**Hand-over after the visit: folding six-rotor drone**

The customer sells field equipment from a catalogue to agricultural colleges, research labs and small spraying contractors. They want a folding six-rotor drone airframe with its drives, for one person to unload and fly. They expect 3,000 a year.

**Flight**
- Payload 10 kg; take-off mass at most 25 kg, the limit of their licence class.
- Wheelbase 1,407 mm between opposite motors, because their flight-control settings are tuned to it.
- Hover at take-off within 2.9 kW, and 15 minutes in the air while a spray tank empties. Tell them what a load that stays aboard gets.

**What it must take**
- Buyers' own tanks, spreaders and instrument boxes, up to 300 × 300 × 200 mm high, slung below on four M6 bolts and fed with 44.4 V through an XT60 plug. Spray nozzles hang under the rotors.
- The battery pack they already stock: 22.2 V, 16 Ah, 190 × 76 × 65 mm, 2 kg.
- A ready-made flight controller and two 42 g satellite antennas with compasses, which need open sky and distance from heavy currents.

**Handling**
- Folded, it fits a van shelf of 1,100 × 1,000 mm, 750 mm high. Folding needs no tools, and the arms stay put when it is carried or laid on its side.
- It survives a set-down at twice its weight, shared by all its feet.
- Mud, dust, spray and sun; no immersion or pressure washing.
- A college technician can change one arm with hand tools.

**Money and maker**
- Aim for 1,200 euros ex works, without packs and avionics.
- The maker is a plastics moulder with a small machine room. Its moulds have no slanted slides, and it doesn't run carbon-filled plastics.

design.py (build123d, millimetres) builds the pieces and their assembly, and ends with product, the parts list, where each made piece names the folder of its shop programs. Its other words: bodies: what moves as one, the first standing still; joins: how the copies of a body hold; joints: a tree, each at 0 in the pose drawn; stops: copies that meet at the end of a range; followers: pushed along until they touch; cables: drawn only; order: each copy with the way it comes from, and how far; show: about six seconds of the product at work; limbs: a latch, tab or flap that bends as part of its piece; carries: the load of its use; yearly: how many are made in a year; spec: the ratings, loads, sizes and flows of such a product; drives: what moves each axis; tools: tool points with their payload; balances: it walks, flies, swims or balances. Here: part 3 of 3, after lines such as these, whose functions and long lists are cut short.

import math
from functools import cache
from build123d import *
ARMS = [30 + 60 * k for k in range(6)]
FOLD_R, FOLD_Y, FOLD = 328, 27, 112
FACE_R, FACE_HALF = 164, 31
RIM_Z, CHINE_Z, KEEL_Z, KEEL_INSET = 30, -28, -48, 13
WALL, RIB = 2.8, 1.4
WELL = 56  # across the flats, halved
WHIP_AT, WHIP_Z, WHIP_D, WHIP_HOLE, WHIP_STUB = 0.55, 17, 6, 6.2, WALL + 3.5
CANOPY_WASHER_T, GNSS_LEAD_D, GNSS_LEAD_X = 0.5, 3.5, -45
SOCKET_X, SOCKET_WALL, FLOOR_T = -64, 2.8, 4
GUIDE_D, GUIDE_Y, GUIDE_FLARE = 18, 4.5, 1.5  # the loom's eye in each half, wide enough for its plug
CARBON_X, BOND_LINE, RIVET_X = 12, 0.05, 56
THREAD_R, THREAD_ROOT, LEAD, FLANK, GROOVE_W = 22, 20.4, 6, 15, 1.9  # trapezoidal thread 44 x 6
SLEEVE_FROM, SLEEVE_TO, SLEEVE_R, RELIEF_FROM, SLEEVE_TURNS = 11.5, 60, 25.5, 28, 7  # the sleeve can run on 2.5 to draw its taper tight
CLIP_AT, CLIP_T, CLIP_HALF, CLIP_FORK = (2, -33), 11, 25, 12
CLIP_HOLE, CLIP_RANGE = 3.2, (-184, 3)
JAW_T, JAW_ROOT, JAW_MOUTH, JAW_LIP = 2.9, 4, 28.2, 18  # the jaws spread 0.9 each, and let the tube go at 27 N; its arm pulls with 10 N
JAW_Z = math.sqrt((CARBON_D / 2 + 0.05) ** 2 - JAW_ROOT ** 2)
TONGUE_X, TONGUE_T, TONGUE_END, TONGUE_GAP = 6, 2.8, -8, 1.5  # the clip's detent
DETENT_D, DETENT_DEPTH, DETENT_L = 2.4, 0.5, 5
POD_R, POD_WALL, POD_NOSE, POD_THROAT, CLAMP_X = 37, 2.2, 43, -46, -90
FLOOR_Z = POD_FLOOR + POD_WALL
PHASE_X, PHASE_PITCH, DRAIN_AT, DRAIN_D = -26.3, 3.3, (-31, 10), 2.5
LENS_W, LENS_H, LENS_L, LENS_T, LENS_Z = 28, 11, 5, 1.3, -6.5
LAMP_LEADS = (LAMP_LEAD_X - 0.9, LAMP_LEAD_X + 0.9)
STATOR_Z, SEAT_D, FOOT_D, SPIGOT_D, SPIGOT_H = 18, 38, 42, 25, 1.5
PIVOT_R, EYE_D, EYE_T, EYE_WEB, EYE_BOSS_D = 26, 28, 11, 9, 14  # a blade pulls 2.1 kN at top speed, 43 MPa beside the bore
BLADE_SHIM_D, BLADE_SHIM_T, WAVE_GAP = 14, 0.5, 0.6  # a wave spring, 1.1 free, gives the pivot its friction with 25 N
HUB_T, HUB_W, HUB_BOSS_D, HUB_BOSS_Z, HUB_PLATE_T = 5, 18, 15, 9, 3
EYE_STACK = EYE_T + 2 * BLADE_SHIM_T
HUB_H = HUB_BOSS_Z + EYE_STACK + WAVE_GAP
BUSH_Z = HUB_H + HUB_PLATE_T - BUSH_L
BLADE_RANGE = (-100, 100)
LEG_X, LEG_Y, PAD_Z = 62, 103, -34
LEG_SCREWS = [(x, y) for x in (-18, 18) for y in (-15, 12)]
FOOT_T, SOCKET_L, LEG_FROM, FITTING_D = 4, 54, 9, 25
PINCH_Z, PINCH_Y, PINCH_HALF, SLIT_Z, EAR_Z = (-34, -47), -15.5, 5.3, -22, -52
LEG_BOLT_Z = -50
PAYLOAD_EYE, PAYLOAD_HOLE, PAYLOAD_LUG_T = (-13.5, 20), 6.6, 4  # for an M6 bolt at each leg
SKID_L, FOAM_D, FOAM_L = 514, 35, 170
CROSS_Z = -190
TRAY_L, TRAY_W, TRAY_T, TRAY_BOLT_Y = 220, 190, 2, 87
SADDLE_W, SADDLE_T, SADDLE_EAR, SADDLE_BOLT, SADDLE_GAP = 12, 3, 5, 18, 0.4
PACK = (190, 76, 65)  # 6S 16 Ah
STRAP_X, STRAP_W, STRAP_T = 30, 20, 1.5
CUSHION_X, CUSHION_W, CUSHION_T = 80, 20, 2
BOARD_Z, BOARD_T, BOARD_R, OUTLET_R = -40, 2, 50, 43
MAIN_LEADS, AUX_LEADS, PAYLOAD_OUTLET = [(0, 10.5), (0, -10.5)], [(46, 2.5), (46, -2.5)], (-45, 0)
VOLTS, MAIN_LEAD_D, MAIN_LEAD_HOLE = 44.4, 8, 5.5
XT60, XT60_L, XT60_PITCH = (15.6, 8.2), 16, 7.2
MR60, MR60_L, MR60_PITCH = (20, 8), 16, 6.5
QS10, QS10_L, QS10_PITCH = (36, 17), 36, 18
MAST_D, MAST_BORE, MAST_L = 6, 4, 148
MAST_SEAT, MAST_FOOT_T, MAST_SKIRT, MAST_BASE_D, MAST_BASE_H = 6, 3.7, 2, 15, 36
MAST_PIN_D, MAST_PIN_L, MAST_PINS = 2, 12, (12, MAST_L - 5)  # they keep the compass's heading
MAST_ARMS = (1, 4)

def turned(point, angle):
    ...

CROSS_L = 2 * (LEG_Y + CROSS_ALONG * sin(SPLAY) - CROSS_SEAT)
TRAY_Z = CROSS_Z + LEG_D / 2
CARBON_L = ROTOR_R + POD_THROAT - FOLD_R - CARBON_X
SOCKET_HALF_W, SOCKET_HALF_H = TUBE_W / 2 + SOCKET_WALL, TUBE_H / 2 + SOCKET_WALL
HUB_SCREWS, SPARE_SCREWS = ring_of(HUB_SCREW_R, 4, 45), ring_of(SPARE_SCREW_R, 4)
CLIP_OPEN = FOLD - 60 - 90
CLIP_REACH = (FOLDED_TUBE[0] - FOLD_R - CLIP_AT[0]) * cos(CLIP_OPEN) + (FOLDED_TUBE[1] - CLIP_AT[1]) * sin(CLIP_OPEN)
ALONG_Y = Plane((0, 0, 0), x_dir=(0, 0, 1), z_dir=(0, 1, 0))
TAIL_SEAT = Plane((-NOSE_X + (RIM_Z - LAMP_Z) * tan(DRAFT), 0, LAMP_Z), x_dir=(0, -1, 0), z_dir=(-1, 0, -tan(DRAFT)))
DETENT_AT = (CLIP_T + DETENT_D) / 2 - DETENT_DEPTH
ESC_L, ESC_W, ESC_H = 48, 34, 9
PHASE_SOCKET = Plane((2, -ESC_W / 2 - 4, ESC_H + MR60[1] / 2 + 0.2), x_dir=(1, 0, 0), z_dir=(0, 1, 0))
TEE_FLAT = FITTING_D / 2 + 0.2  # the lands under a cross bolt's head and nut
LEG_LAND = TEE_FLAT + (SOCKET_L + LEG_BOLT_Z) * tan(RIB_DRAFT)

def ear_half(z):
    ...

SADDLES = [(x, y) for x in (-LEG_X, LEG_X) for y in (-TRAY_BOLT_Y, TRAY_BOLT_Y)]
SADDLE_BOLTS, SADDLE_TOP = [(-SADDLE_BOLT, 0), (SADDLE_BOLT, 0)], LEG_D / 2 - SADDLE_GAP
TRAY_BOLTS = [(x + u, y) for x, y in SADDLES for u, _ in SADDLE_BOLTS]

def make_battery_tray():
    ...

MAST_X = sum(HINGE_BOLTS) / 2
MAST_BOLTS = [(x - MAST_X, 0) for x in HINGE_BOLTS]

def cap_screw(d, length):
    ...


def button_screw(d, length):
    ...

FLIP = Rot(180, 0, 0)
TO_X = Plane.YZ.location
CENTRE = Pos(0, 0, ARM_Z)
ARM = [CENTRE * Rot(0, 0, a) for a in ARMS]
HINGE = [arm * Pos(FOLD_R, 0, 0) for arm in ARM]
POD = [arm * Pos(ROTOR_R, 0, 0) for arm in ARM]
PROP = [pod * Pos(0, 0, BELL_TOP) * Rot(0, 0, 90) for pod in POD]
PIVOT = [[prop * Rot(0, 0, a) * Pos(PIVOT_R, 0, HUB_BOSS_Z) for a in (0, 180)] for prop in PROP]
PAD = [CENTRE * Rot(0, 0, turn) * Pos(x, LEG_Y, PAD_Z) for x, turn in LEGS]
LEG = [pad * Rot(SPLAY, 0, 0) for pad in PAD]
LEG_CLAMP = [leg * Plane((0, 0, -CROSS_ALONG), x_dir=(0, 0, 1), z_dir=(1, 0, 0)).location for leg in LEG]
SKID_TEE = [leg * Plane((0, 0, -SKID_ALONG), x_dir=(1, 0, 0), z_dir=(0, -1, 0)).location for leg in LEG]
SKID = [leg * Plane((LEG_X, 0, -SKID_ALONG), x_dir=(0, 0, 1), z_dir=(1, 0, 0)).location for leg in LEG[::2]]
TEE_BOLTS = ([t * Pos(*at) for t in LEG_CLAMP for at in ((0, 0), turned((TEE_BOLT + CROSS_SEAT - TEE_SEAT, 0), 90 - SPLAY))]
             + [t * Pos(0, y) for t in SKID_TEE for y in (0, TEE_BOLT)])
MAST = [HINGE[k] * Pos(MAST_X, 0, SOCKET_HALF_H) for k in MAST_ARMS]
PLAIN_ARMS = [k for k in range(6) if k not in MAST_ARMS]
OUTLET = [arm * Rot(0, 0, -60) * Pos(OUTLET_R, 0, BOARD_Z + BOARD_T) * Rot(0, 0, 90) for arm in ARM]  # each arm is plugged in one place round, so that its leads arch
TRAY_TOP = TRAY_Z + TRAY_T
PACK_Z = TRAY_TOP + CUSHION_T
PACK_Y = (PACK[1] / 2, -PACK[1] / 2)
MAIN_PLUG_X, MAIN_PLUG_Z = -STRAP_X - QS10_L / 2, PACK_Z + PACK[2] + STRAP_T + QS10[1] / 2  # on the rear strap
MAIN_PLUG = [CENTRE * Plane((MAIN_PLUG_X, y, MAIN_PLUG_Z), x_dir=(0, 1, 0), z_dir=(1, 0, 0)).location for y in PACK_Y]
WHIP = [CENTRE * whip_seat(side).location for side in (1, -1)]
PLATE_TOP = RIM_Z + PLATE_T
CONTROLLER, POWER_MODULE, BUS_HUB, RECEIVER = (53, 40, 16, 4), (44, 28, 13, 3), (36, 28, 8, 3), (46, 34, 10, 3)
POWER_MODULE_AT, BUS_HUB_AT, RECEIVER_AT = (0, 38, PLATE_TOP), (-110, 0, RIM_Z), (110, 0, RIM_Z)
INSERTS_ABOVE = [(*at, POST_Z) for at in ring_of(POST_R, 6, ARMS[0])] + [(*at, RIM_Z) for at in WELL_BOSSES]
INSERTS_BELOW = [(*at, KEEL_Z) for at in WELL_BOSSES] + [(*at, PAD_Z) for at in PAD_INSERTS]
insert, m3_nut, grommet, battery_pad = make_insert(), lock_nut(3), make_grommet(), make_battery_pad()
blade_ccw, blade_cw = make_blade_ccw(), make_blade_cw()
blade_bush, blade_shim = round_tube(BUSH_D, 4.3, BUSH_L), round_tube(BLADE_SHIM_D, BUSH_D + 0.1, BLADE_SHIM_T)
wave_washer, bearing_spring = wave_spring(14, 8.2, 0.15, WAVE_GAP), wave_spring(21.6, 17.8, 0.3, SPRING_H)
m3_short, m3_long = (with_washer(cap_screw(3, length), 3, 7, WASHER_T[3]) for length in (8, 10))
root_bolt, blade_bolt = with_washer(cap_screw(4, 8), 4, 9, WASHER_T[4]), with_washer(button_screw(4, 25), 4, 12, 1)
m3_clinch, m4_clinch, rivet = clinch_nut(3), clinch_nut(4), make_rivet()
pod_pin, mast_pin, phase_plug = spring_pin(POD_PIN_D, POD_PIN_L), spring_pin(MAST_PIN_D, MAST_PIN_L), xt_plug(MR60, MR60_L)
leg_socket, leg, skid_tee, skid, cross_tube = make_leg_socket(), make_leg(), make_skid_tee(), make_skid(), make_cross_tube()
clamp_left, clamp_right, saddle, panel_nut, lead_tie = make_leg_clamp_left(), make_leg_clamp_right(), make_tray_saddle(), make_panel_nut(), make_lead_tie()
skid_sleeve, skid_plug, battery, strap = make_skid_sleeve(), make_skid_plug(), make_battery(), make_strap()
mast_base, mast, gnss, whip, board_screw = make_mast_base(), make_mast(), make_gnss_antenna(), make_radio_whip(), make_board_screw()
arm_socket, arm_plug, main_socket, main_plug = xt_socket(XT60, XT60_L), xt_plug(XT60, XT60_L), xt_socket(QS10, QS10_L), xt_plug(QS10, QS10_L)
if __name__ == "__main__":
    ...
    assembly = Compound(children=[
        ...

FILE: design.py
        *[at * Pos(*xy, HUB_H + HUB_PLATE_T) * cap_screw(3, 30) for at in PROP for xy in HUB_SCREWS],  # Hub screw
        *[at * Pos(0, 0, EYE_STACK / 2) * blade_ccw for pair in PIVOT[::2] for at in pair],  # Blade CCW
        *[at * Pos(0, 0, EYE_STACK / 2) * blade_cw for pair in PIVOT[1::2] for at in pair],  # Blade CW
        *[at * Pos(0, 0, z) * blade_shim for pair in PIVOT for at in pair for z in (0, BLADE_SHIM_T + EYE_T)],  # Blade washer
        *[at * Pos(0, 0, EYE_STACK) * wave_washer for pair in PIVOT for at in pair],  # Wave washer
        *[at * Pos(0, 0, BUSH_Z - HUB_BOSS_Z) * blade_bush for pair in PIVOT for at in pair],  # Blade bush
        *[at * Pos(0, 0, HUB_H + HUB_PLATE_T - HUB_BOSS_Z) * blade_bolt for pair in PIVOT for at in pair],  # Blade bolt
        *[at * mast_base for at in MAST],  # Mast base
        *[at * Pos(*xy, MAST_FOOT_T) * m3_long for at in MAST for xy in MAST_BOLTS],  # Mast bolt
        *[at * Pos(0, 0, MAST_SEAT) * mast for at in MAST],  # Mast
        *[at * Pos(0, 0, MAST_SEAT + MAST_L) * gnss for at in MAST],  # GNSS antenna
        *[at * Pos(0, MAST_PIN_L / 2, MAST_SEAT + z) * ALONG_Y.location * mast_pin for at in MAST for z in MAST_PINS],  # Mast pin
        *[at * leg_socket for at in LEG],  # Leg socket
        *[at * Pos(*xy, -FOOT_T) * FLIP * cap_screw(3, 10) for at in PAD for xy in LEG_SCREWS],  # Socket screw
        *[at * Pos(ear_half(z), PINCH_Y, z) * TO_X * cap_screw(3, 16) for at in LEG for z in PINCH_Z],  # Pinch screw
        *[at * Pos(-ear_half(z), PINCH_Y, z) * Rot(0, -90, 0) * m3_nut for at in LEG for z in PINCH_Z],  # Pinch nut
        *[at * Pos(0, 0, -LEG_FROM) * FLIP * leg for at in LEG],  # Leg
        *[at * Pos(LEG_LAND, 0, LEG_BOLT_Z) * TO_X * button_screw(3, 30) for at in LEG],  # Leg bolt
        *[at * Pos(-LEG_LAND, 0, LEG_BOLT_Z) * Rot(0, -90, 0) * m3_nut for at in LEG],  # Leg nut
        *[at * clamp_left for at in LEG_CLAMP],  # Leg clamp left
        *[at * clamp_right for at in LEG_CLAMP],  # Leg clamp right
        *[at * skid_tee for at in SKID_TEE],  # Skid tee
        *[at * Pos(0, 0, TEE_FLAT) * button_screw(3, 30) for at in TEE_BOLTS],  # Tee bolt
        *[at * Pos(0, 0, -TEE_FLAT) * FLIP * m3_nut for at in TEE_BOLTS],  # Tee nut
        *[CENTRE * Pos(x, -CROSS_L / 2, CROSS_Z) * Rot(-90, 0, 0) * cross_tube for x in (-LEG_X, LEG_X)],  # Cross tube
        *[at * Pos(0, 0, -SKID_L / 2) * skid for at in SKID],  # Skid
        *[at * Rot(a, 0, 0) * Pos(0, 0, SKID_L / 2 - FOAM_L) * skid_sleeve for at in SKID for a in (180, 0)],  # Skid sleeve
        *[at * Rot(a, 0, 0) * Pos(0, 0, SKID_L / 2) * skid_plug for at in SKID for a in (180, 0)],  # Skid plug
        CENTRE * Pos(0, 0, TRAY_Z) * make_battery_tray(),  # Battery tray-1
        *[CENTRE * Pos(*at, CROSS_Z) * saddle for at in SADDLES],  # Tray saddle
        *[CENTRE * Pos(*at, CROSS_Z + SADDLE_TOP - SADDLE_EAR) * FLIP * m3_long for at in TRAY_BOLTS],  # Tray bolt
        *[CENTRE * Pos(*at, TRAY_TOP) * m3_clinch for at in TRAY_BOLTS],  # Tray nut
        *[CENTRE * Pos(x, 0, TRAY_TOP) * battery_pad for x in (-CUSHION_X, CUSHION_X)],  # Battery pad
        *[CENTRE * Pos(0, y, PACK_Z) * battery for y in PACK_Y],  # Battery
        *[CENTRE * Pos(x, 0, PACK_Z) * strap for x in (-STRAP_X, STRAP_X)],  # Battery strap
        *[at * main_socket for at in MAIN_PLUG],  # Main socket
        *[at * main_plug for at in MAIN_PLUG],  # Main plug
    ])


# ---- The product

def of(name, k, each=1):
    """The copies of a piece that belong to arm or leg k."""
    return [f"{name}-{k * each + i + 1}" for i in range(each)]


def one(name, k):
    return f"{name}-{k + 1}"


def every(name, count):
    return of(name, 0, count)


def spot(place, *xyz):
    return [round(v, 3) for v in (place * Pos(*xyz)).position]


def way(place, *xyz):
    return [round(v, 5) for v in ((place * Pos(*xyz)).position - place.position).normalized()]


def put(copies, direction, travel, **more):
    return {"put": [copies] if isinstance(copies, str) else copies, "from": direction, "travel": travel, **more}


def put_along(copies, place, *moves, **more):
    """The moves lead from the copies' seat outward, in the axes of a place."""
    return {"put": copies, "path": [[round(v, 3) for v in (place * Pos(*move)).position - place.position] for move in moves], **more}


def group(name, first, *steps):
    return {"group": name, "steps": [{"put": [first]}, *steps]}


def blades_of(k):
    return of("Blade CW" if k % 2 else "Blade CCW", k // 2, 2)


def made(name, material, finish, **more):
    return {name: {"folder": name.lower().replace(" ", "_"), "material": material, "finish": finish, **more}}


def unit(name, sold_as, material, finish, grams, **more):
    return {name: {"bought": sold_as, "material": material, "finish": finish, "grams": grams, **more}}


def thread(d, pitch, start, end, male=False):
    return {"male": male, "d": d, "pitch": pitch, "from": list(start), "to": list(end)}


def washer_screw(name, head, d, length, washer, grams):
    """washer: outside and thickness."""
    return unit(name, f"{head} screw M{d}x{length} with captive washer {washer[0]} x {washer[1]}, stainless A2", "stainless steel", "stainless steel", grams,
                threads=[thread(d, {3: 0.5, 4: 0.7}[d], (0, 0, 0), (0, 0, washer[1] - length), True)])


MOTOR = "frameless outrunner motor 6215, 24 slots, 28 poles, 180 KV, 48 V 1500 W"
NYLON, BLACK, DARK = "PA6-GF30", "#2c2e32 plastic", "#303236 paint"
ABOVE, BELOW = [0, 0, 1], [0, 0, -1]
UNSCREWED = 360 * SLEEVE_TURNS

pieces = {
    **made("Body", NYLON, BLACK), **made("Canopy", "ASA", "#0f52d9 plastic"), **made("Gasket", "foam", "black rubber"),
    **made("Avionics plate", "aluminium 5052-H32", "black anodised"), **made("Well cover", NYLON, BLACK),
    **made("Power board", "FR4", "green"), **made("Lamp board", "FR4", "green"), **made("Tail lens", "PC", "clear"), **made("Pod lens", "PC", "clear"),
    **made("Root collar", "rubber EPDM", "black rubber"), **made("Inner tube", "aluminium 6061-T6", "black anodised"),
    **made("Inner hinge", NYLON, BLACK), **made("Outer hinge", NYLON, BLACK), **made("Lock sleeve", NYLON, BLACK), **made("Arm clip", "acetal (POM)", BLACK),
    **made("Pod top", "aluminium A380", DARK), **made("Pod base", "aluminium A380", DARK), **made("Bell cap", "aluminium A380", DARK),
    **made("Stator carrier", "aluminium 6061-T6", "aluminium"), **made("Bearing spacer", "aluminium 6061-T6", "aluminium"),
    **made("Shaft spacer", "aluminium 6061-T6", "aluminium"), **made("Shaft", "stainless steel 303", "stainless steel"),
    **made("Prop hub", "aluminium A380", DARK), **made("Hub plate", "aluminium 5052-H32", "black anodised"),
    **made("Blade CCW", NYLON, BLACK), **made("Blade CW", NYLON, BLACK),
    **made("Leg socket", NYLON, BLACK), **made("Leg clamp left", NYLON, BLACK), **made("Leg clamp right", NYLON, BLACK),
    **made("Skid tee", NYLON, BLACK), **made("Tray saddle", NYLON, BLACK), **made("Mast base", NYLON, BLACK),
    **made("Leg", "aluminium 6061-T6", "black anodised"), **made("Skid", "aluminium 6061-T6", "black anodised"), **made("Cross tube", "aluminium 6061-T6", "black anodised"),
    **made("Mast", "stainless steel 304", "stainless steel"), **made("Skid sleeve", "foam", "#2b2c30 rubber"), **made("Battery tray", "aluminium 5052-H32", "black anodised"),
    **unit("Outer tube", "roll-wrapped carbon fibre tube 30 x 27, cut to length and drilled", "carbon fibre", "#26272b plastic", 72.5),
    **unit("Stator", MOTOR, "laminated silicon steel", "steel", 118),
    **unit("Windings", MOTOR, "copper", "copper", 75),
    **unit("Magnet ring", MOTOR, "steel ring with neodymium magnets", DARK, 90),
    **unit("Speed controller", "potted brushless speed controller 80 A, 22 to 52 V, PWM and CAN, with current sensing and limit, MR60 motor socket and 12 V lamp outlet", "epoxy", "black plastic", 63),
    **unit("Flight controller", "flight controller with gyros, accelerometers and barometer, 5 V 4 W", "aluminium", "#4a4d52 paint", 56),
    **unit("Power module", "power module 22 to 52 V in, 5 V 3 A out, with voltage sensing and fuse", "aluminium", DARK, 34),
    **unit("Bus hub", "CAN bus hub with lamp driver, 5 V", "ABS", BLACK, 14),
    **unit("Receiver", "2.4 GHz radio receiver with telemetry, 5 V 1.5 W", "ABS", BLACK, 20),
    **unit("GNSS antenna", "GNSS antenna with compass, 5 V, CAN", "ABS", "white plastic", 42),
    **unit("Radio whip", "2.4 GHz whip antenna with elbow and M6 x 0.75 stub", "TPE", BLACK, 15, threads=[thread(WHIP_D, 0.75, (0, 0, 0), (0, 0, -WHIP_STUB), True)]),
    **unit("Whip nut", "thin panel nut M6x0.75, hexagon 8, 2 thick, brass", "brass", "nickel", 0.52, threads=[thread(WHIP_D, 0.75, (0, 0, 0), (0, 0, 2))]),
    **unit("Battery", "lithium polymer battery pack 6S 22.2 V 16 Ah 30C, 480 A, with thermistor and protection that warns in flight and cuts off on charge", "lithium polymer cells", "#2a86c8 plastic", 1975),
    **unit("Battery strap", "hook and loop battery strap 20 x 500", "fabric", "black fabric", 10),
    **unit("Arm socket", "XT60 board socket, 60 A", "nylon", "#f0b820 plastic", 3.5), **unit("Arm plug", "XT60 plug, 60 A", "nylon", "#f0b820 plastic", 3.5),
    **unit("Main socket", "QS10 anti-spark socket, 180 A, 400 A for 10 s", "nylon", "#f0b820 plastic", 34), **unit("Main plug", "QS10 plug, 180 A, 400 A for 10 s", "nylon", "#f0b820 plastic", 30),
    **unit("Payload socket", "XT60 board socket, 60 A", "nylon", "#f0b820 plastic", 3.5), **unit("Outlet cap", "rubber dust cap for XT60 socket", "rubber", "black rubber", 1),
    **unit("Phase plug", "MR60 three-pole motor plug, 60 A", "nylon", "#f0b820 plastic", 4),
    **unit("Skid plug", "tube end plug or cap, plug for tube dia. 20 x 1-2", "polyethylene", BLACK, 1.5),
    **unit("Grommet", "rubber grommet for a 12 mm hole, 12 x 8, 2 mm panel", "rubber", "black rubber", 0.82, flexible=True),
    **unit("Lead tie", "cable tie 2.5 x 100, nylon, 80 N", "pa66", BLACK, 0.3, flexible=True),
    **unit("Battery pad", "self-adhesive foam strip 20 x 2, cut to length", "foam", "black rubber", 1),
    **unit("Fold washer", "ptfe washer M5, 5.3 x 10 x 1", "ptfe", "white plastic", 0.12),
    **unit("Blade washer", "shim ring DIN 988, 8 x 14 x 0.5, stainless", "stainless steel", "stainless steel", 0.41),
    **unit("Blade bush", "steel round spacer M4 x 18, plain, outside 8, zinc plated", "steel", "zinc steel", 5.05),
    **unit("Wave washer", "wave spring washer 8 x 14 x 0.15, for 8 mm shaft, 25 N, stainless", "stainless spring steel", "stainless steel", 0.12, flexible=True),
    **unit("Bearing spring", "wave spring washer for bearing 608, 21.6 x 17.8 x 0.3, 30 N, stainless", "stainless spring steel", "stainless steel", 0.28, flexible=True),
    **unit("Tube rivet", "blind rivet 3.2 x 8, countersunk, stainless A2, grip 3.5 to 5", "stainless steel", "stainless steel", 0.7, set=True),
    **unit("Pod pin", "slotted spring pin ISO 8752 3 x 4, stainless", "stainless spring steel", "stainless steel", 0.13, flexible=True),
    **unit("Mast pin", "slotted spring pin ISO 8752 2 x 12, stainless", "stainless spring steel", "stainless steel", 0.18, flexible=True),
    **washer_screw("Hinge bolt", "socket cap", 3, 8, (7, 0.5), 0.9), **washer_screw("Side bolt", "socket cap", 3, 8, (7, 0.5), 0.9),
    **washer_screw("Mast bolt", "socket cap", 3, 10, (7, 0.5), 1), **washer_screw("Tray bolt", "socket cap", 3, 10, (7, 0.5), 1),
    **washer_screw("Root bolt", "socket cap", 4, 8, (9, 0.8), 1.9), **washer_screw("Blade bolt", "button head", 4, 25, (12, 1), 3.4),
    **unit("Shaft washer", "large or penny washer ISO7093 M4, 12 x 1, zinc steel", "steel", "zinc steel", 0.8),
    **{name: {"bought": standard, "finish": "stainless steel"} for standard, names in {
        "ISO7380 M3x8": ["Canopy screw", "Plate screw", "Cover screw"], "ISO7380 M3x10": ["Motor screw"], "ISO7380 M3x30": ["Tee bolt", "Leg bolt"], "ISO7380 M4x10": ["Shaft screw"],
        "ISO4762 M3x10": ["Socket screw"], "ISO4762 M3x16": ["Clamp screw", "Pinch screw"], "ISO4762 M3x20": ["Pod screw"], "ISO4762 M3x30": ["Hub screw"],
        "ISO4762 M3x55": ["Clip bolt"], "ISO4762 M5x60": ["Fold bolt"], "TAPPING 2.9x9.5": ["Board screw"], "ISO7089 M5": ["Lug washer"],
        "ISO10511 M3": ["Clip nut", "Pinch nut", "Tee nut", "Leg nut"], "ISO7040 M5": ["Fold nut"], "CLINCH M3": ["Hinge nut", "Side nut", "Tray nut"], "CLINCH M4": ["Root nut"],
        "BEARING 6900": ["Bearing outer ring", "Bearing inner ring"]}.items() for name in names},
    "Insert": {"bought": "INSERT M3x5"}, "Canopy washer": {"bought": "NYLON M3", "finish": BLACK},
}

bodies, joints, stops, drives, limbs, followers = {"frame": ["Body-1"]}, [], [], [], [], []
# The pods' shells and the tray's saddles grip their tubes by their screws, across a gap.
# Every screw that goes into a tapped hole, an insert or a clinch nut is locked with compound
# The screws on nylon take 0.3 N m (M3) and 0.6 N m (M4), about 15 MPa under their washers; the sockets, not the screws, carry the arms' bending.
joins = [*[[insert, "Body-1", "press"] for insert in every("Insert", len(INSERTS_ABOVE + INSERTS_BELOW))],  # knurled and set hot
         *[[nut, "Battery tray-1", "press"] for nut in every("Tray nut", len(TRAY_BOLTS))], ["Payload socket-1", "Power board-1", "solder"], ["Outlet cap-1", "Payload socket-1", "press"],
         ["Gasket-1", "Body-1", "glue"], ["Tail lens-1", "Body-1", "glue"], ["Lamp board-7", "Body-1", "glue"],
         *[[box, seat, "glue"] for box, seat in (("Flight controller-1", "Avionics plate-1"), ("Power module-1", "Avionics plate-1"), ("Bus hub-1", "Body-1"), ("Receiver-1", "Body-1"))]]  # on foam tape
for k in range(2):
    joins += [[one("Mast", k), one("Mast base", k), "glue"], [one("GNSS antenna", k), one("Mast", k), "glue"], [one("Battery pad", k), "Battery tray-1", "glue"],
              *[[roll, one("Mast", k), "press"] for roll in of("Mast pin", k, 2)],
              [one("Main plug", k), one("Main socket", k), "press"],  # plugged in by hand and held by its spring contacts
              [one("Main socket", k), "Battery strap-1", "rests"],  # it hangs on the pack's stiff leads and lies on the strap
              *[[one("Battery strap", k), pack, "tie"] for pack in every("Battery", 2)]]  # drawn tight and closed by hook and loop
for k in range(4):
    joins += [[one("Leg", k), one("Leg socket", k), "clamp"], [one("Skid plug", k), one("Skid", k // 2), "press"],
              [one("Skid sleeve", k), one("Skid", k // 2), "press"]]  # foam, stretched on


TONGUE_ROOT = CLIP_FORK - 2
TONGUE_BOX = [[DETENT_AT - DETENT_D, -CLIP_T, TONGUE_END - 1], [TONGUE_X + TONGUE_T + TONGUE_GAP / 2, CLIP_T, TONGUE_ROOT]]


def clip_spring(name, k, box, root, sense, most, presses):
    """A part of clip k that bends about its root, by so many degrees at most, and springs back against another piece."""
    limbs.append({"name": name, "of": one("Arm clip", k), "box": box, "at": spot(HINGE[k] * Pos(*CLIP_AT), *root), "axis": way(HINGE[k], 0, sense, 0), "range": [0, most]})
    followers.append({"joint": name, "between": [name, presses], "toward": -1})


def stowed(k):
    """Sleeve backed off and blades laid along the arm."""
    return {f"sleeve {k + 1}": UNSCREWED, f"blade {k + 1}a": 88, f"blade {k + 1}b": -88}

for k in range(6):
    n, after = k + 1, (k + 1) % 6
    arm, rotor = f"arm {n}", f"rotor {n}"
    bodies[arm] = [*[one(name, k) for name in ("Outer hinge", "Outer tube", "Pod top", "Pod base", "Speed controller", "Lamp board", "Pod lens", "Stator carrier", "Bearing spacer", "Stator", "Windings")],
                   *[one(name, k) for name in ("Pod pin", "Phase plug", "Bearing spring")], *of("Tube rivet", k, 2),
                   *of("Clamp screw", k, 4), *of("Pod screw", k, 2), *of("Motor screw", k, 4), *of("Bearing outer ring", k, 2)]
    bodies[f"sleeve {n}"], bodies[f"clip {n}"] = [one("Lock sleeve", k)], [one(name, k) for name in ("Arm clip", "Clip bolt", "Clip nut")]
    bodies[rotor] = [*[one(name, k) for name in ("Bell cap", "Magnet ring", "Shaft", "Shaft spacer", "Shaft washer", "Shaft screw", "Prop hub", "Hub plate")],
                     *of("Bearing inner ring", k, 2), *of("Hub screw", k, 4), *of("Blade bolt", k, 2), *of("Blade bush", k, 2), *of("Blade washer", k, 4), *of("Wave washer", k, 2)]
    joins += [[one(a, k), one(b, k), how] for a, b, how in (
        ("Root collar", "Inner tube", "press"),  # rubber, stretched on
        ("Arm plug", "Arm socket", "press"), ("Phase plug", "Speed controller", "press"),  # plugged in by hand and held by their spring contacts
        ("Pod pin", "Pod top", "press"), ("Bearing spacer", "Stator carrier", "glue"),
        ("Outer tube", "Outer hinge", "glue"), ("Speed controller", "Pod base", "glue"), ("Lamp board", "Pod base", "glue"), ("Pod lens", "Pod base", "glue"),
        ("Stator", "Stator carrier", "glue"), ("Magnet ring", "Bell cap", "glue"), ("Shaft", "Bell cap", "glue"))]
    joins += [[one("Arm socket", k), "Power board-1", "solder"], [of("Bearing outer ring", k, 2)[1], one("Stator carrier", k), "press"],
              *[[blind, one("Outer tube", k), "stake"] for blind in of("Tube rivet", k, 2)],
              *[[nut, one("Inner tube", k), "press"] for name in ("Root nut", "Hinge nut", "Side nut") for nut in of(name, k, 4)],
              *[[ring, one("Shaft", k), "press"] for ring in of("Bearing inner ring", k, 2)]]
    # The sleeve leaves its thread after three turns and then slides along the arm, where it stays captive
    joints += [
        {"name": f"fold {n}", "type": "hinge", "on": "frame", "moves": arm, "at": spot(HINGE[k], 0, FOLD_Y, 0), "axis": ABOVE, "range": [0, FOLD],
         "after": {**stowed(k), **stowed(after), f"fold {after + 1}": 55, f"clip {after + 1}": CLIP_OPEN}, "holds_by": [one("Lock sleeve", k), one("Inner hinge", k)]},
        {"name": f"sleeve {n}", "type": "screw", "on": arm, "moves": f"sleeve {n}", "at": spot(HINGE[k], 0, 0, 0), "axis": way(HINGE[k], 1, 0, 0), "pitch": LEAD, "range": [0, UNSCREWED], "comes_out": True},
        {"name": f"clip {n}", "type": "hinge", "on": "frame", "moves": f"clip {n}", "at": spot(HINGE[k], *CLIP_AT, 0), "axis": ABOVE, "range": list(CLIP_RANGE), "holds_by": [one("Arm clip", k), one("Inner hinge", k)]},
        {"name": rotor, "type": "hinge", "on": arm, "moves": rotor, "at": spot(POD[k], 0, 0, STATOR_Z), "axis": ABOVE}]
    stops.append({"joint": f"fold {n}", "at": 0, "between": [one("Outer hinge", k), one("Inner hinge", k)]})
    clip_spring(f"tongue {n}", k, TONGUE_BOX, (TONGUE_X + TONGUE_T / 2, 0, TONGUE_ROOT), -1, 3, one("Inner hinge", k))
    for name, side in (("upper jaw", 1), ("lower jaw", -1)):
        low, high = sorted((side * CLIP_FORK, side * CLIP_HALF))
        clip_spring(f"{name} {n}", k, [[CLIP_REACH - JAW_ROOT, -CLIP_T, low], [CLIP_REACH + JAW_LIP + 1, CLIP_T, high]],
                    (CLIP_REACH - JAW_ROOT, 0, side * (JAW_Z + JAW_T / 2)), -side, 6, one("Outer tube", (k - 1) % 6))
    drives.append({"joint": rotor, "by": [one("Stator", k), one("Magnet ring", k)], "rated": 1.2, "peak": 3, "speed": 6200 * 6, "brake": False})
    for i, side in enumerate("ab"):
        bodies[f"blade {n}{side}"] = [blades_of(k)[i]]
        joints.append({"name": f"blade {n}{side}", "type": "hinge", "on": rotor, "moves": f"blade {n}{side}", "at": spot(PIVOT[k][i], 0, 0, BLADE_SHIM_T), "axis": ABOVE,
                       "range": list(BLADE_RANGE), "holds_by": [of("Blade washer", 2 * k + i, 2)[1], blades_of(k)[i]]})


def arm_steps(k):
    """Motor, pod, propeller and arm are built on the bench."""
    n, out, back, left, right = k + 1, way(ARM[k], 1, 0, 0), way(ARM[k], -1, 0, 0), way(ARM[k], 0, 1, 0), way(ARM[k], 0, -1, 0)
    lower, upper = zip(of("Bearing outer ring", k, 2), of("Bearing inner ring", k, 2))
    washers = of("Blade washer", k, 4)
    top_bolts = ([put(one("Mast base", MAST_ARMS.index(k)), ABOVE, 10), put(of("Mast bolt", MAST_ARMS.index(k), 2), ABOVE, 15)] if k in MAST_ARMS
                 else [put(of("Hinge bolt", len(ARMS) + PLAIN_ARMS.index(k), 2), ABOVE, 12)])
    nuts = [put_along(of(name, 2 * k + i, 2), ARM[k] * Rot(turn, 0, 0), (0, 0, -2), (end, 0, 0))
            for name, turns, end in (("Root nut", (0, 180), -60), ("Hinge nut", (0, 180), 60), ("Side nut", (90, 270), 60)) for i, turn in enumerate(turns)]
    return [
        group(f"bell {n}", one("Bell cap", k), put(one("Magnet ring", k), BELOW, 5), put(one("Shaft", k), ABOVE, 40)),  # then balanced to G6.3 with putty inside its rim
        group(f"motor {n}", one("Stator carrier", k), put(list(upper), BELOW, 28), put(one("Bearing spacer", k), BELOW, 22), put(one("Shaft spacer", k), BELOW, 22),
              put(list(lower), BELOW, 10), put([one("Stator", k), one("Windings", k)], ABOVE, 25), put(f"@bell {n}", ABOVE, 30), put(one("Shaft washer", k), BELOW, 5), put(one("Shaft screw", k), BELOW, 14)),
        group(f"top {n}", one("Pod top", k), put(one("Pod pin", k), ABOVE, 8)),
        group(f"drive {n}", f"@motor {n}", put(one("Bearing spring", k), BELOW, 10), put(f"@top {n}", BELOW, 15), put(of("Motor screw", k, 4), BELOW, 28)),  # the motor lies on its lid, and its bore centres the spring
        group(f"base {n}", one("Pod base", k), put(one("Speed controller", k), ABOVE, 20), put(one("Phase plug", k), left, 12), put(one("Lamp board", k), out, 5), put(one("Pod lens", k), out, 8)),
        group(f"propeller {n}", one("Prop hub", k), put(of("Blade bush", k, 2), ABOVE, 18), put(washers[::2], ABOVE, 18), put(blades_of(k), ABOVE, 22), put(washers[1::2], ABOVE, 10),
              put(of("Wave washer", k, 2), ABOVE, 10), put(one("Hub plate", k), ABOVE, 15), put(of("Blade bolt", k, 2), ABOVE, 28)),
        group(f"outer arm {n}", one("Outer hinge", k), put(one("Outer tube", k), out, 65), put(one("Tube rivet", 2 * k), ABOVE, 12), put(one("Tube rivet", 2 * k + 1), BELOW, 12)),
        group(f"arm {n}", one("Inner tube", k), *nuts, put(one("Inner hinge", k), out, 65), *top_bolts, put(of("Hinge bolt", k, 2), BELOW, 12),
              put(of("Side bolt", 2 * k, 2), right, 12), put(of("Side bolt", 2 * k + 1, 2), left, 12), put(f"@outer arm {n}", left, 60), put(of("Fold washer", k, 2), left, 20),
              put(one("Lug washer", 2 * k), ABOVE, 5), put(one("Fold bolt", k), ABOVE, 65), put(one("Lug washer", 2 * k + 1), BELOW, 12), put(one("Fold nut", k), BELOW, 15),
              put_along([one("Lock sleeve", k)], ARM[k], (66, 0, 0), (CARBON_L - 60, 0, 0), lead=LEAD, at=spot(HINGE[k], 0, 0, 0)),
              put(one("Arm clip", k), out, 20), put(one("Clip bolt", k), ABOVE, 60), put(one("Clip nut", k), BELOW, 12),
              put(f"@drive {n}", ABOVE, 25), put(f"@base {n}", BELOW, 30), put(of("Clamp screw", k, 4), ABOVE, 20), put(of("Pod screw", k, 2), BELOW, 30), put(one("Root collar", k), back, 90)),
        put(f"@arm {n}", out, 80), put(of("Root bolt", 2 * k, 2), ABOVE, 20), put(of("Root bolt", 2 * k + 1, 2), BELOW, 35), put(one("Arm plug", k), ABOVE, 70)]


def tee_steps(bolts, place):
    return [put([one("Tee bolt", i) for i in bolts], way(place, 0, 0, 1), 35), put([one("Tee nut", i) for i in bolts], way(place, 0, 0, -1), 10)]


def gear_steps():
    """Two side frames, their clamps bolted to the legs, are pushed onto the cross tubes; the gear is screwed under the body, and the tray goes in last."""
    steps = []
    for side in range(2):
        frame = []
        for k in (2 * side, 2 * side + 1):
            up, along = way(LEG[k], 0, 0, 1), way(LEG[k], 1 if k % 2 else -1, 0, 0)
            frame += [put(one("Skid tee", k), along, 230), put(one("Leg", k), up, 35), *tee_steps((8 + 2 * k, 9 + 2 * k), SKID_TEE[k]), put(one("Leg socket", k), up, 50),
                      put(one("Leg clamp left", k), way(LEG[k], 1, 0, 0), 20), put(one("Leg clamp right", k), way(LEG[k], -1, 0, 0), 20), *tee_steps([2 * k], LEG_CLAMP[k]),
                      put(one("Skid sleeve", k), along, 175), put(one("Skid plug", k), along, 15)]
        for k in (2 * side + 1, 2 * side):
            frame += [put([one("Leg bolt", k), *of("Pinch screw", k, 2)], way(LEG[k], 1, 0, 0), 35), put([one("Leg nut", k), *of("Pinch nut", k, 2)], way(LEG[k], -1, 0, 0), 8)]
        steps.append(group(f"side {side + 1}", one("Skid", side), *frame))
    return [*steps, group("gear", "@side 1", put(every("Cross tube", 2), [0, -1, 0], 35), put("@side 2", [0, -1, 0], 35), *[step for k in range(4) for step in tee_steps([2 * k + 1], LEG_CLAMP[k])]),
            put("@gear", BELOW, 30), put(every("Socket screw", 16), BELOW, 60),
            group("tray", "Battery tray-1", put(every("Tray nut", 8), ABOVE, 5), put(every("Battery pad", 2), ABOVE, 5)),
            put_along(["@tray"], CENTRE, (0, 0, 2), (TRAY_L, 0, 0)), put(every("Tray saddle", 4), BELOW, 25), put(every("Tray bolt", 8), BELOW, 15)]


inserts = every("Insert", len(INSERTS_ABOVE + INSERTS_BELOW))
order = [
    {"put": ["Body-1"]}, put(inserts[:len(INSERTS_ABOVE)], ABOVE, 10), put(inserts[len(INSERTS_ABOVE):], BELOW, 22),
    put("Lamp board-7", [-1, 0, 0], 5), put("Tail lens-1", [-1, 0, 0], 8),
    *[step for k, at in enumerate(WHIP) for step in (put(one("Radio whip", k), way(at, 0, 0, 1), 12), put(one("Whip nut", k), way(at, 0, 0, -1), 4))],
    group("board", "Power board-1", put(every("Arm socket", 6), ABOVE, 10), put("Payload socket-1", BELOW, 10)),
    group("floor", "Well cover-1", put(every("Grommet", 2), BELOW, 8), {"put": every("Lead tie", 2), "in_place": "tied"}, put("@board", ABOVE, 25), put(every("Board screw", 4), ABOVE, 30)),
    put("@floor", BELOW, 30), put(every("Cover screw", 4), BELOW, 12), put("Outlet cap-1", BELOW, 10),
    *[step for k in range(6) for step in arm_steps(k)], *gear_steps(),
    put("Avionics plate-1", ABOVE, 12), put(every("Plate screw", 4), ABOVE, 12), put(["Flight controller-1", "Power module-1", "Bus hub-1", "Receiver-1"], ABOVE, 20),
    put(every("Mast", 2), ABOVE, 35), put(every("GNSS antenna", 2), ABOVE, 15), *[put(of("Mast pin", k, 2), way(at, 0, 1, 0), 16) for k, at in enumerate(MAST)],
    put([f"@propeller {k + 1}" for k in range(6)], ABOVE, 15), put(every("Hub screw", 24), ABOVE, 32),
    put("Gasket-1", ABOVE, 25), put("Canopy-1", ABOVE, 25), put(every("Canopy washer", 6), ABOVE, 15), put(every("Canopy screw", 6), ABOVE, 20),
    put("Battery-1", [-1, 0, 0], 215), put("Battery-2", [-1, 0, 0], 215), {"put": every("Battery strap", 2), "in_place": "tied"},
    put(every("Main socket", 2), ABOVE, 15), put(every("Main plug", 2), [1, 0, 0], 25)]


def lead(d, colour, *points):
    """A cable through (body, frame, point, heading)."""
    return {"d": d, "finish": colour, "through": [[body, spot(place, *at), way(place, *heading)] for body, place, at, heading in points]}


def on_frame(*points):
    return [("frame", CENTRE, at, heading) for at, heading in points]


X, Y, Z, BACK, DOWNWARD = (1, 0, 0), (0, 1, 0), (0, 0, 1), (-1, 0, 0), (0, 0, -1)
RED, INK, GREY = "#c8201c rubber", "black rubber", "#b9b9b9 rubber"


SLEEVING_D, LOOM_PITCH = 10.5, 4.6


def through_arm(k, y=0, z=0):
    """A strand of the loom, from the well's wall through both eyes of the fold to the pod's clamp; it makes a quarter turn in the carbon tube."""
    arm = f"arm {k + 1}"
    return [("frame", ARM[k], (WELL + 2, y, z), X), ("frame", ARM[k], (FACE_R, y, z), X), ("frame", HINGE[k], (-FLOOR_T, GUIDE_Y + y, z), X),
            (arm, HINGE[k], (CARBON_X, GUIDE_Y + y, z), X), (arm, HINGE[k], (170, *turned((y, z), 45)), X), (arm, POD[k], (POD_THROAT - 14, *turned((y, z), 90)), X)]


def phase_lead(k, i):
    """From the plug round the pod's side and up through the deck: slack enough to hold the shells 35 apart and pull the plug."""
    arm, start, end = f"arm {k + 1}", PHASE_SOCKET.origin + Vector(i * MR60_PITCH, 1.5 * MR60_L, FLOOR_Z), PHASE_X - i * PHASE_PITCH
    half, bend = (start.X - end) / 2, 9.5
    points = [(tuple(start), Y), ((start.X, bend - i, start.Z), Y), ((end + half, bend - i + half, 0.5), BACK), ((end, bend, 0), (0, -1, 0)), ((end, 0, bend), Z), ((end, 0, STATOR_Z - 2.3), Z)]
    return lead(3, INK, *[(arm, POD[k], at, heading) for at, heading in points])


# Supply rails
#   44.4 V: two 6S 16 Ah 30C packs (480 A) in series, 65 A in loaded hover, 180 A at twice the take-off weight and 310 A at full throttle; QS10 plugs and 6 AWG leads
#     to the power board, which is laid out for 310 A. Each controller reports its current, and the flight controller holds the sum to 180 A after 10 s. Pulling a plug isolates everything.
#   44.4 V to each rotor: 60 A fuse, XT60 outlet, two 12 AWG leads, 80 A controller, MR60 plug, three phase leads; 11 A in hover, 52 A at full throttle, 57 A peak phase current.
#   44.4 V to the payload: 10 A fuse, capped XT60 outlet under the body.
#   5 V 3 A: power module, from the board's 2 A fuse, to flight controller, bus hub, receiver and both GNSS antennas.
#   12 V 20 mA: each controller to its green pod lamp, and the bus hub's step-up driver to the tail lamp.
# The flight controller drives each speed controller over its grey lead. The transmitter's disarm switch stops all six, and each stops when its signal is lost.
# Each arm's three leads run in one braided sleeve, stiff enough to push back through the fold's eyes; their arch in the well gives the 37 that the fold takes.
# The packs' balance and thermistor leads are plugged only to the charger, and aren't drawn
# Grey leads and antenna leads have several cores; their small plugs aren't drawn
cables, PLUG_BACK = [], MAIN_PLUG_X + 1.5 * QS10_L
for k in range(6):
    arm, fore = f"arm {k + 1}", 1 if k in (0, 1, 5) else -1
    slot_y = {0: 4, 1: 11, 2: 8, 3: -4, 4: -11, 5: -8}[k]
    for side, colour in ((1, RED), (-1, INK)):
        rise = side * LOOM_PITCH / 2
        cables.append(lead(4.5, colour, ("frame", OUTLET[k], (side * XT60_PITCH / 2, 0, 1.5 * XT60_L), Z), ("frame", ARM[k], (8.5 + rise, -16, 20 + rise), Y), ("frame", ARM[k], (26, 2, 14 + rise), (1, 0, -0.6)),
                           *through_arm(k, 0, rise), (arm, POD[k], (-ESC_L / 2, -side * 6, FLOOR_Z + ESC_H / 2), X)))
    cables.append(lead(2, GREY, *on_frame(((fore * CONTROLLER[0] / 2, slot_y, PLATE_TOP + 11), (fore, 0, 0)), ((fore * 44, slot_y, RIM_Z - 2), DOWNWARD)), ("frame", ARM[k], (18, -4, -14), (1, 0, -1)),
                       *through_arm(k, -2.4, 0), (arm, POD[k], (-ESC_L / 2, 0, FLOOR_Z + ESC_H / 2), X)))
    cables += [lead(SLEEVING_D, "black fabric", *through_arm(k)), *[phase_lead(k, i) for i in (-1, 0, 1)]]
    cables += [lead(1.2, colour, (arm, POD[k], (ESC_L / 2, y, LENS_Z), X), (arm, POD[k], (POD_NOSE - 0.2, y, LENS_Z), X)) for y, colour in zip(LAMP_LEADS, (RED, INK))]
for (x, y), pack_y, side, colour in zip(MAIN_LEADS, PACK_Y, (1, -1), (RED, INK)):
    outer_pole = pack_y + side * QS10_PITCH / 2
    cables.append(lead(MAIN_LEAD_D, colour, *on_frame(((x, y, BOARD_Z), DOWNWARD), ((x, y, KEEL_Z - 5), DOWNWARD), ((26, side * 5, KEEL_Z - 31), (1, -side * 0.2, 0)), ((57, side * 28, MAIN_PLUG_Z + 10), (0, side, -0.3)),
                                                      ((27, outer_pole + side * 4, MAIN_PLUG_Z), (-1, -side * 0.2, 0)), ((PLUG_BACK, outer_pole, MAIN_PLUG_Z), BACK))))
    cables += [lead(MAIN_LEAD_D, shade, *on_frame(((-PACK[0] / 2, pack_y + dy, PACK_Z + 22), BACK), ((-PACK[0] / 2 - 27, pack_y + dy, (PACK_Z + 22 + MAIN_PLUG_Z) / 2), Z),
                                                  ((-PACK[0] / 2, pack_y + dy, MAIN_PLUG_Z), X), ((MAIN_PLUG_X, pack_y + dy, MAIN_PLUG_Z), X)))
               for dy, shade in ((QS10_PITCH / 2, RED), (-QS10_PITCH / 2, INK))]
    notch_z, whip_in = RIM_Z - GNSS_LEAD_D / 2, WHIP[side < 0]
    cables.append(lead(GNSS_LEAD_D, INK, *on_frame(((-14, side * (FOLD_R + MAST_X), SOCKET_HALF_H + MAST_SEAT + MAST_L), DOWNWARD), ((GNSS_LEAD_X, side * 215, 50), (0, -side, -1)),
                                                   ((GNSS_LEAD_X, side * 162, notch_z), (0, -side, 0)), ((GNSS_LEAD_X, side * 142, notch_z), (0, -side, 0)), ((GNSS_LEAD_X, side * 122, RIM_Z + 4), (0, -side, 0)),
                                                   ((-66, side * 28, RIM_Z + 6), (-0.6, -side, 0)), ((BUS_HUB_AT[0] + BUS_HUB[0] / 2, side * 9, RIM_Z + 4), BACK))))
    cables.append(lead(1.2, INK, ("frame", whip_in, (0, 0, -WHIP_STUB), DOWNWARD), ("frame", whip_in, (0, -10, -WHIP_STUB - 4), (0, -1, 0)),
                       *on_frame(((-82, side * 96, RIM_Z + 4), (1, -side, 0)), ((-40, side * 78, RIM_Z + 1), X), ((50, side * 70, RIM_Z + 2), (1, -side * 0.4, 0)),
                                 ((RECEIVER_AT[0] - 12, side * RECEIVER[1] / 2, RIM_Z + 5), (0, -side, 0)))))
    cables.append(lead(2, colour, *on_frame(((*AUX_LEADS[side < 0], BOARD_Z + BOARD_T), Z), ((48, side * 2, RIM_Z - 6), Z), ((48, side * 2, RIM_Z + 10), Z), ((POWER_MODULE[0] / 2, POWER_MODULE_AT[1] + side * 3, PLATE_TOP + 7), BACK))))
    cables.append(lead(1.2, colour, ("frame", CENTRE * TAIL_SEAT.location, (LAMP_LEADS[side < 0], 1, 0), DOWNWARD), ("frame", CENTRE * TAIL_SEAT.location, (LAMP_LEADS[side < 0], 1, -WALL - 1), DOWNWARD),
                       *on_frame(((-153, side - 8, RIM_Z), Z), ((-140, side - 8, RIM_Z + 5), X), ((BUS_HUB_AT[0] - BUS_HUB[0] / 2, side - 8, RIM_Z + 4), X))))
    pair = side * 0.9
    cables += [lead(1.6, colour, *on_frame(((-POWER_MODULE[0] / 2, POWER_MODULE_AT[1], PLATE_TOP + 7 + pair), BACK), ((-38, 27, PLATE_TOP + 7 + pair), (0, -1, 0)), ((-CONTROLLER[0] / 2, 15, PLATE_TOP + 7 + pair), X))),
               lead(1.6, colour, *on_frame(((-CONTROLLER[0] / 2, pair, PLATE_TOP + 5), BACK), ((BUS_HUB_AT[0] + BUS_HUB[0] / 2, pair, RIM_Z + 4), BACK))),
               lead(1.6, colour, *on_frame(((CONTROLLER[0] / 2, pair - 15, PLATE_TOP + 5), X), ((RECEIVER_AT[0] - RECEIVER[0] / 2, pair - 8, RIM_Z + 5), X)))]
INNER_POLE = PACK_Y[0] - QS10_PITCH / 2
cables += [lead(MAIN_LEAD_D, INK, *on_frame(((PLUG_BACK, INNER_POLE, MAIN_PLUG_Z), X), ((PLUG_BACK + INNER_POLE, 0, MAIN_PLUG_Z), (0, -1, 0)), ((PLUG_BACK, -INNER_POLE, MAIN_PLUG_Z), BACK))),
           lead(1.6, GREY, *on_frame(((-CONTROLLER[0] / 2, -2.7, PLATE_TOP + 5), BACK), ((BUS_HUB_AT[0] + BUS_HUB[0] / 2, -2.7, RIM_Z + 4), BACK))),
           lead(1.6, GREY, *on_frame(((CONTROLLER[0] / 2, -17.7, PLATE_TOP + 5), X), ((RECEIVER_AT[0] - RECEIVER[0] / 2, -10.7, RIM_Z + 5), X)))]


def spun(turns):
    return {f"rotor {k + 1}": 360 * turns * (-1) ** k for k in range(6)}


UNLOCKED = {**{name: value for k in range(6) for name, value in stowed(k).items()}, **{f"clip {k + 1}": CLIP_OPEN for k in range(6)}}

product = {
    "name": "Folding hexacopter, 1407 mm wheelbase, 10 kg payload",
    "yearly": 3000,
    "pieces": pieces, "bodies": bodies, "joins": joins, "joints": joints, "stops": stops, "limbs": limbs, "followers": followers, "drives": drives, "order": order, "cables": cables,
    "tools": [{"on": "Leg clamp left-1", "at": [0, 0, spot(LEG_CLAMP[0], *PAYLOAD_EYE)[2]], "payload_kg": 10}],  # the middle of the four lugs that the payload is bolted to
    "balances": True,
    "carries": [{"on": [*every("Leg clamp left", 4), *every("Leg clamp right", 4)], "newtons": 100}],
    "show": [{"light": True, "seconds": 0.3}, {"move": spun(8), "seconds": 2.5, "steady": True}, {"move": UNLOCKED, "seconds": 1},
             {"move": {f"fold {k + 1}": FOLD for k in range(6)}, "seconds": 1.2}, {"move": {f"fold {k + 1}": 0 for k in range(6)}, "seconds": 1.2},
             {"move": dict.fromkeys(UNLOCKED, 0), "seconds": 0.8}],
    # The watts are those at take-off. They fall to 1350 as a tank empties, so the rated 15 minutes take 525 of the packs' 710 Wh; a load that stays on flies 12.
    "spec": {"grams": 13400, "volts": VOLTS, "watts": 2900, "run_hours": 0.25,
             "loads": [{"on": "Prop hub-1", "newtons": 118, "way": ABOVE}]},  # one rotor's full thrust
}
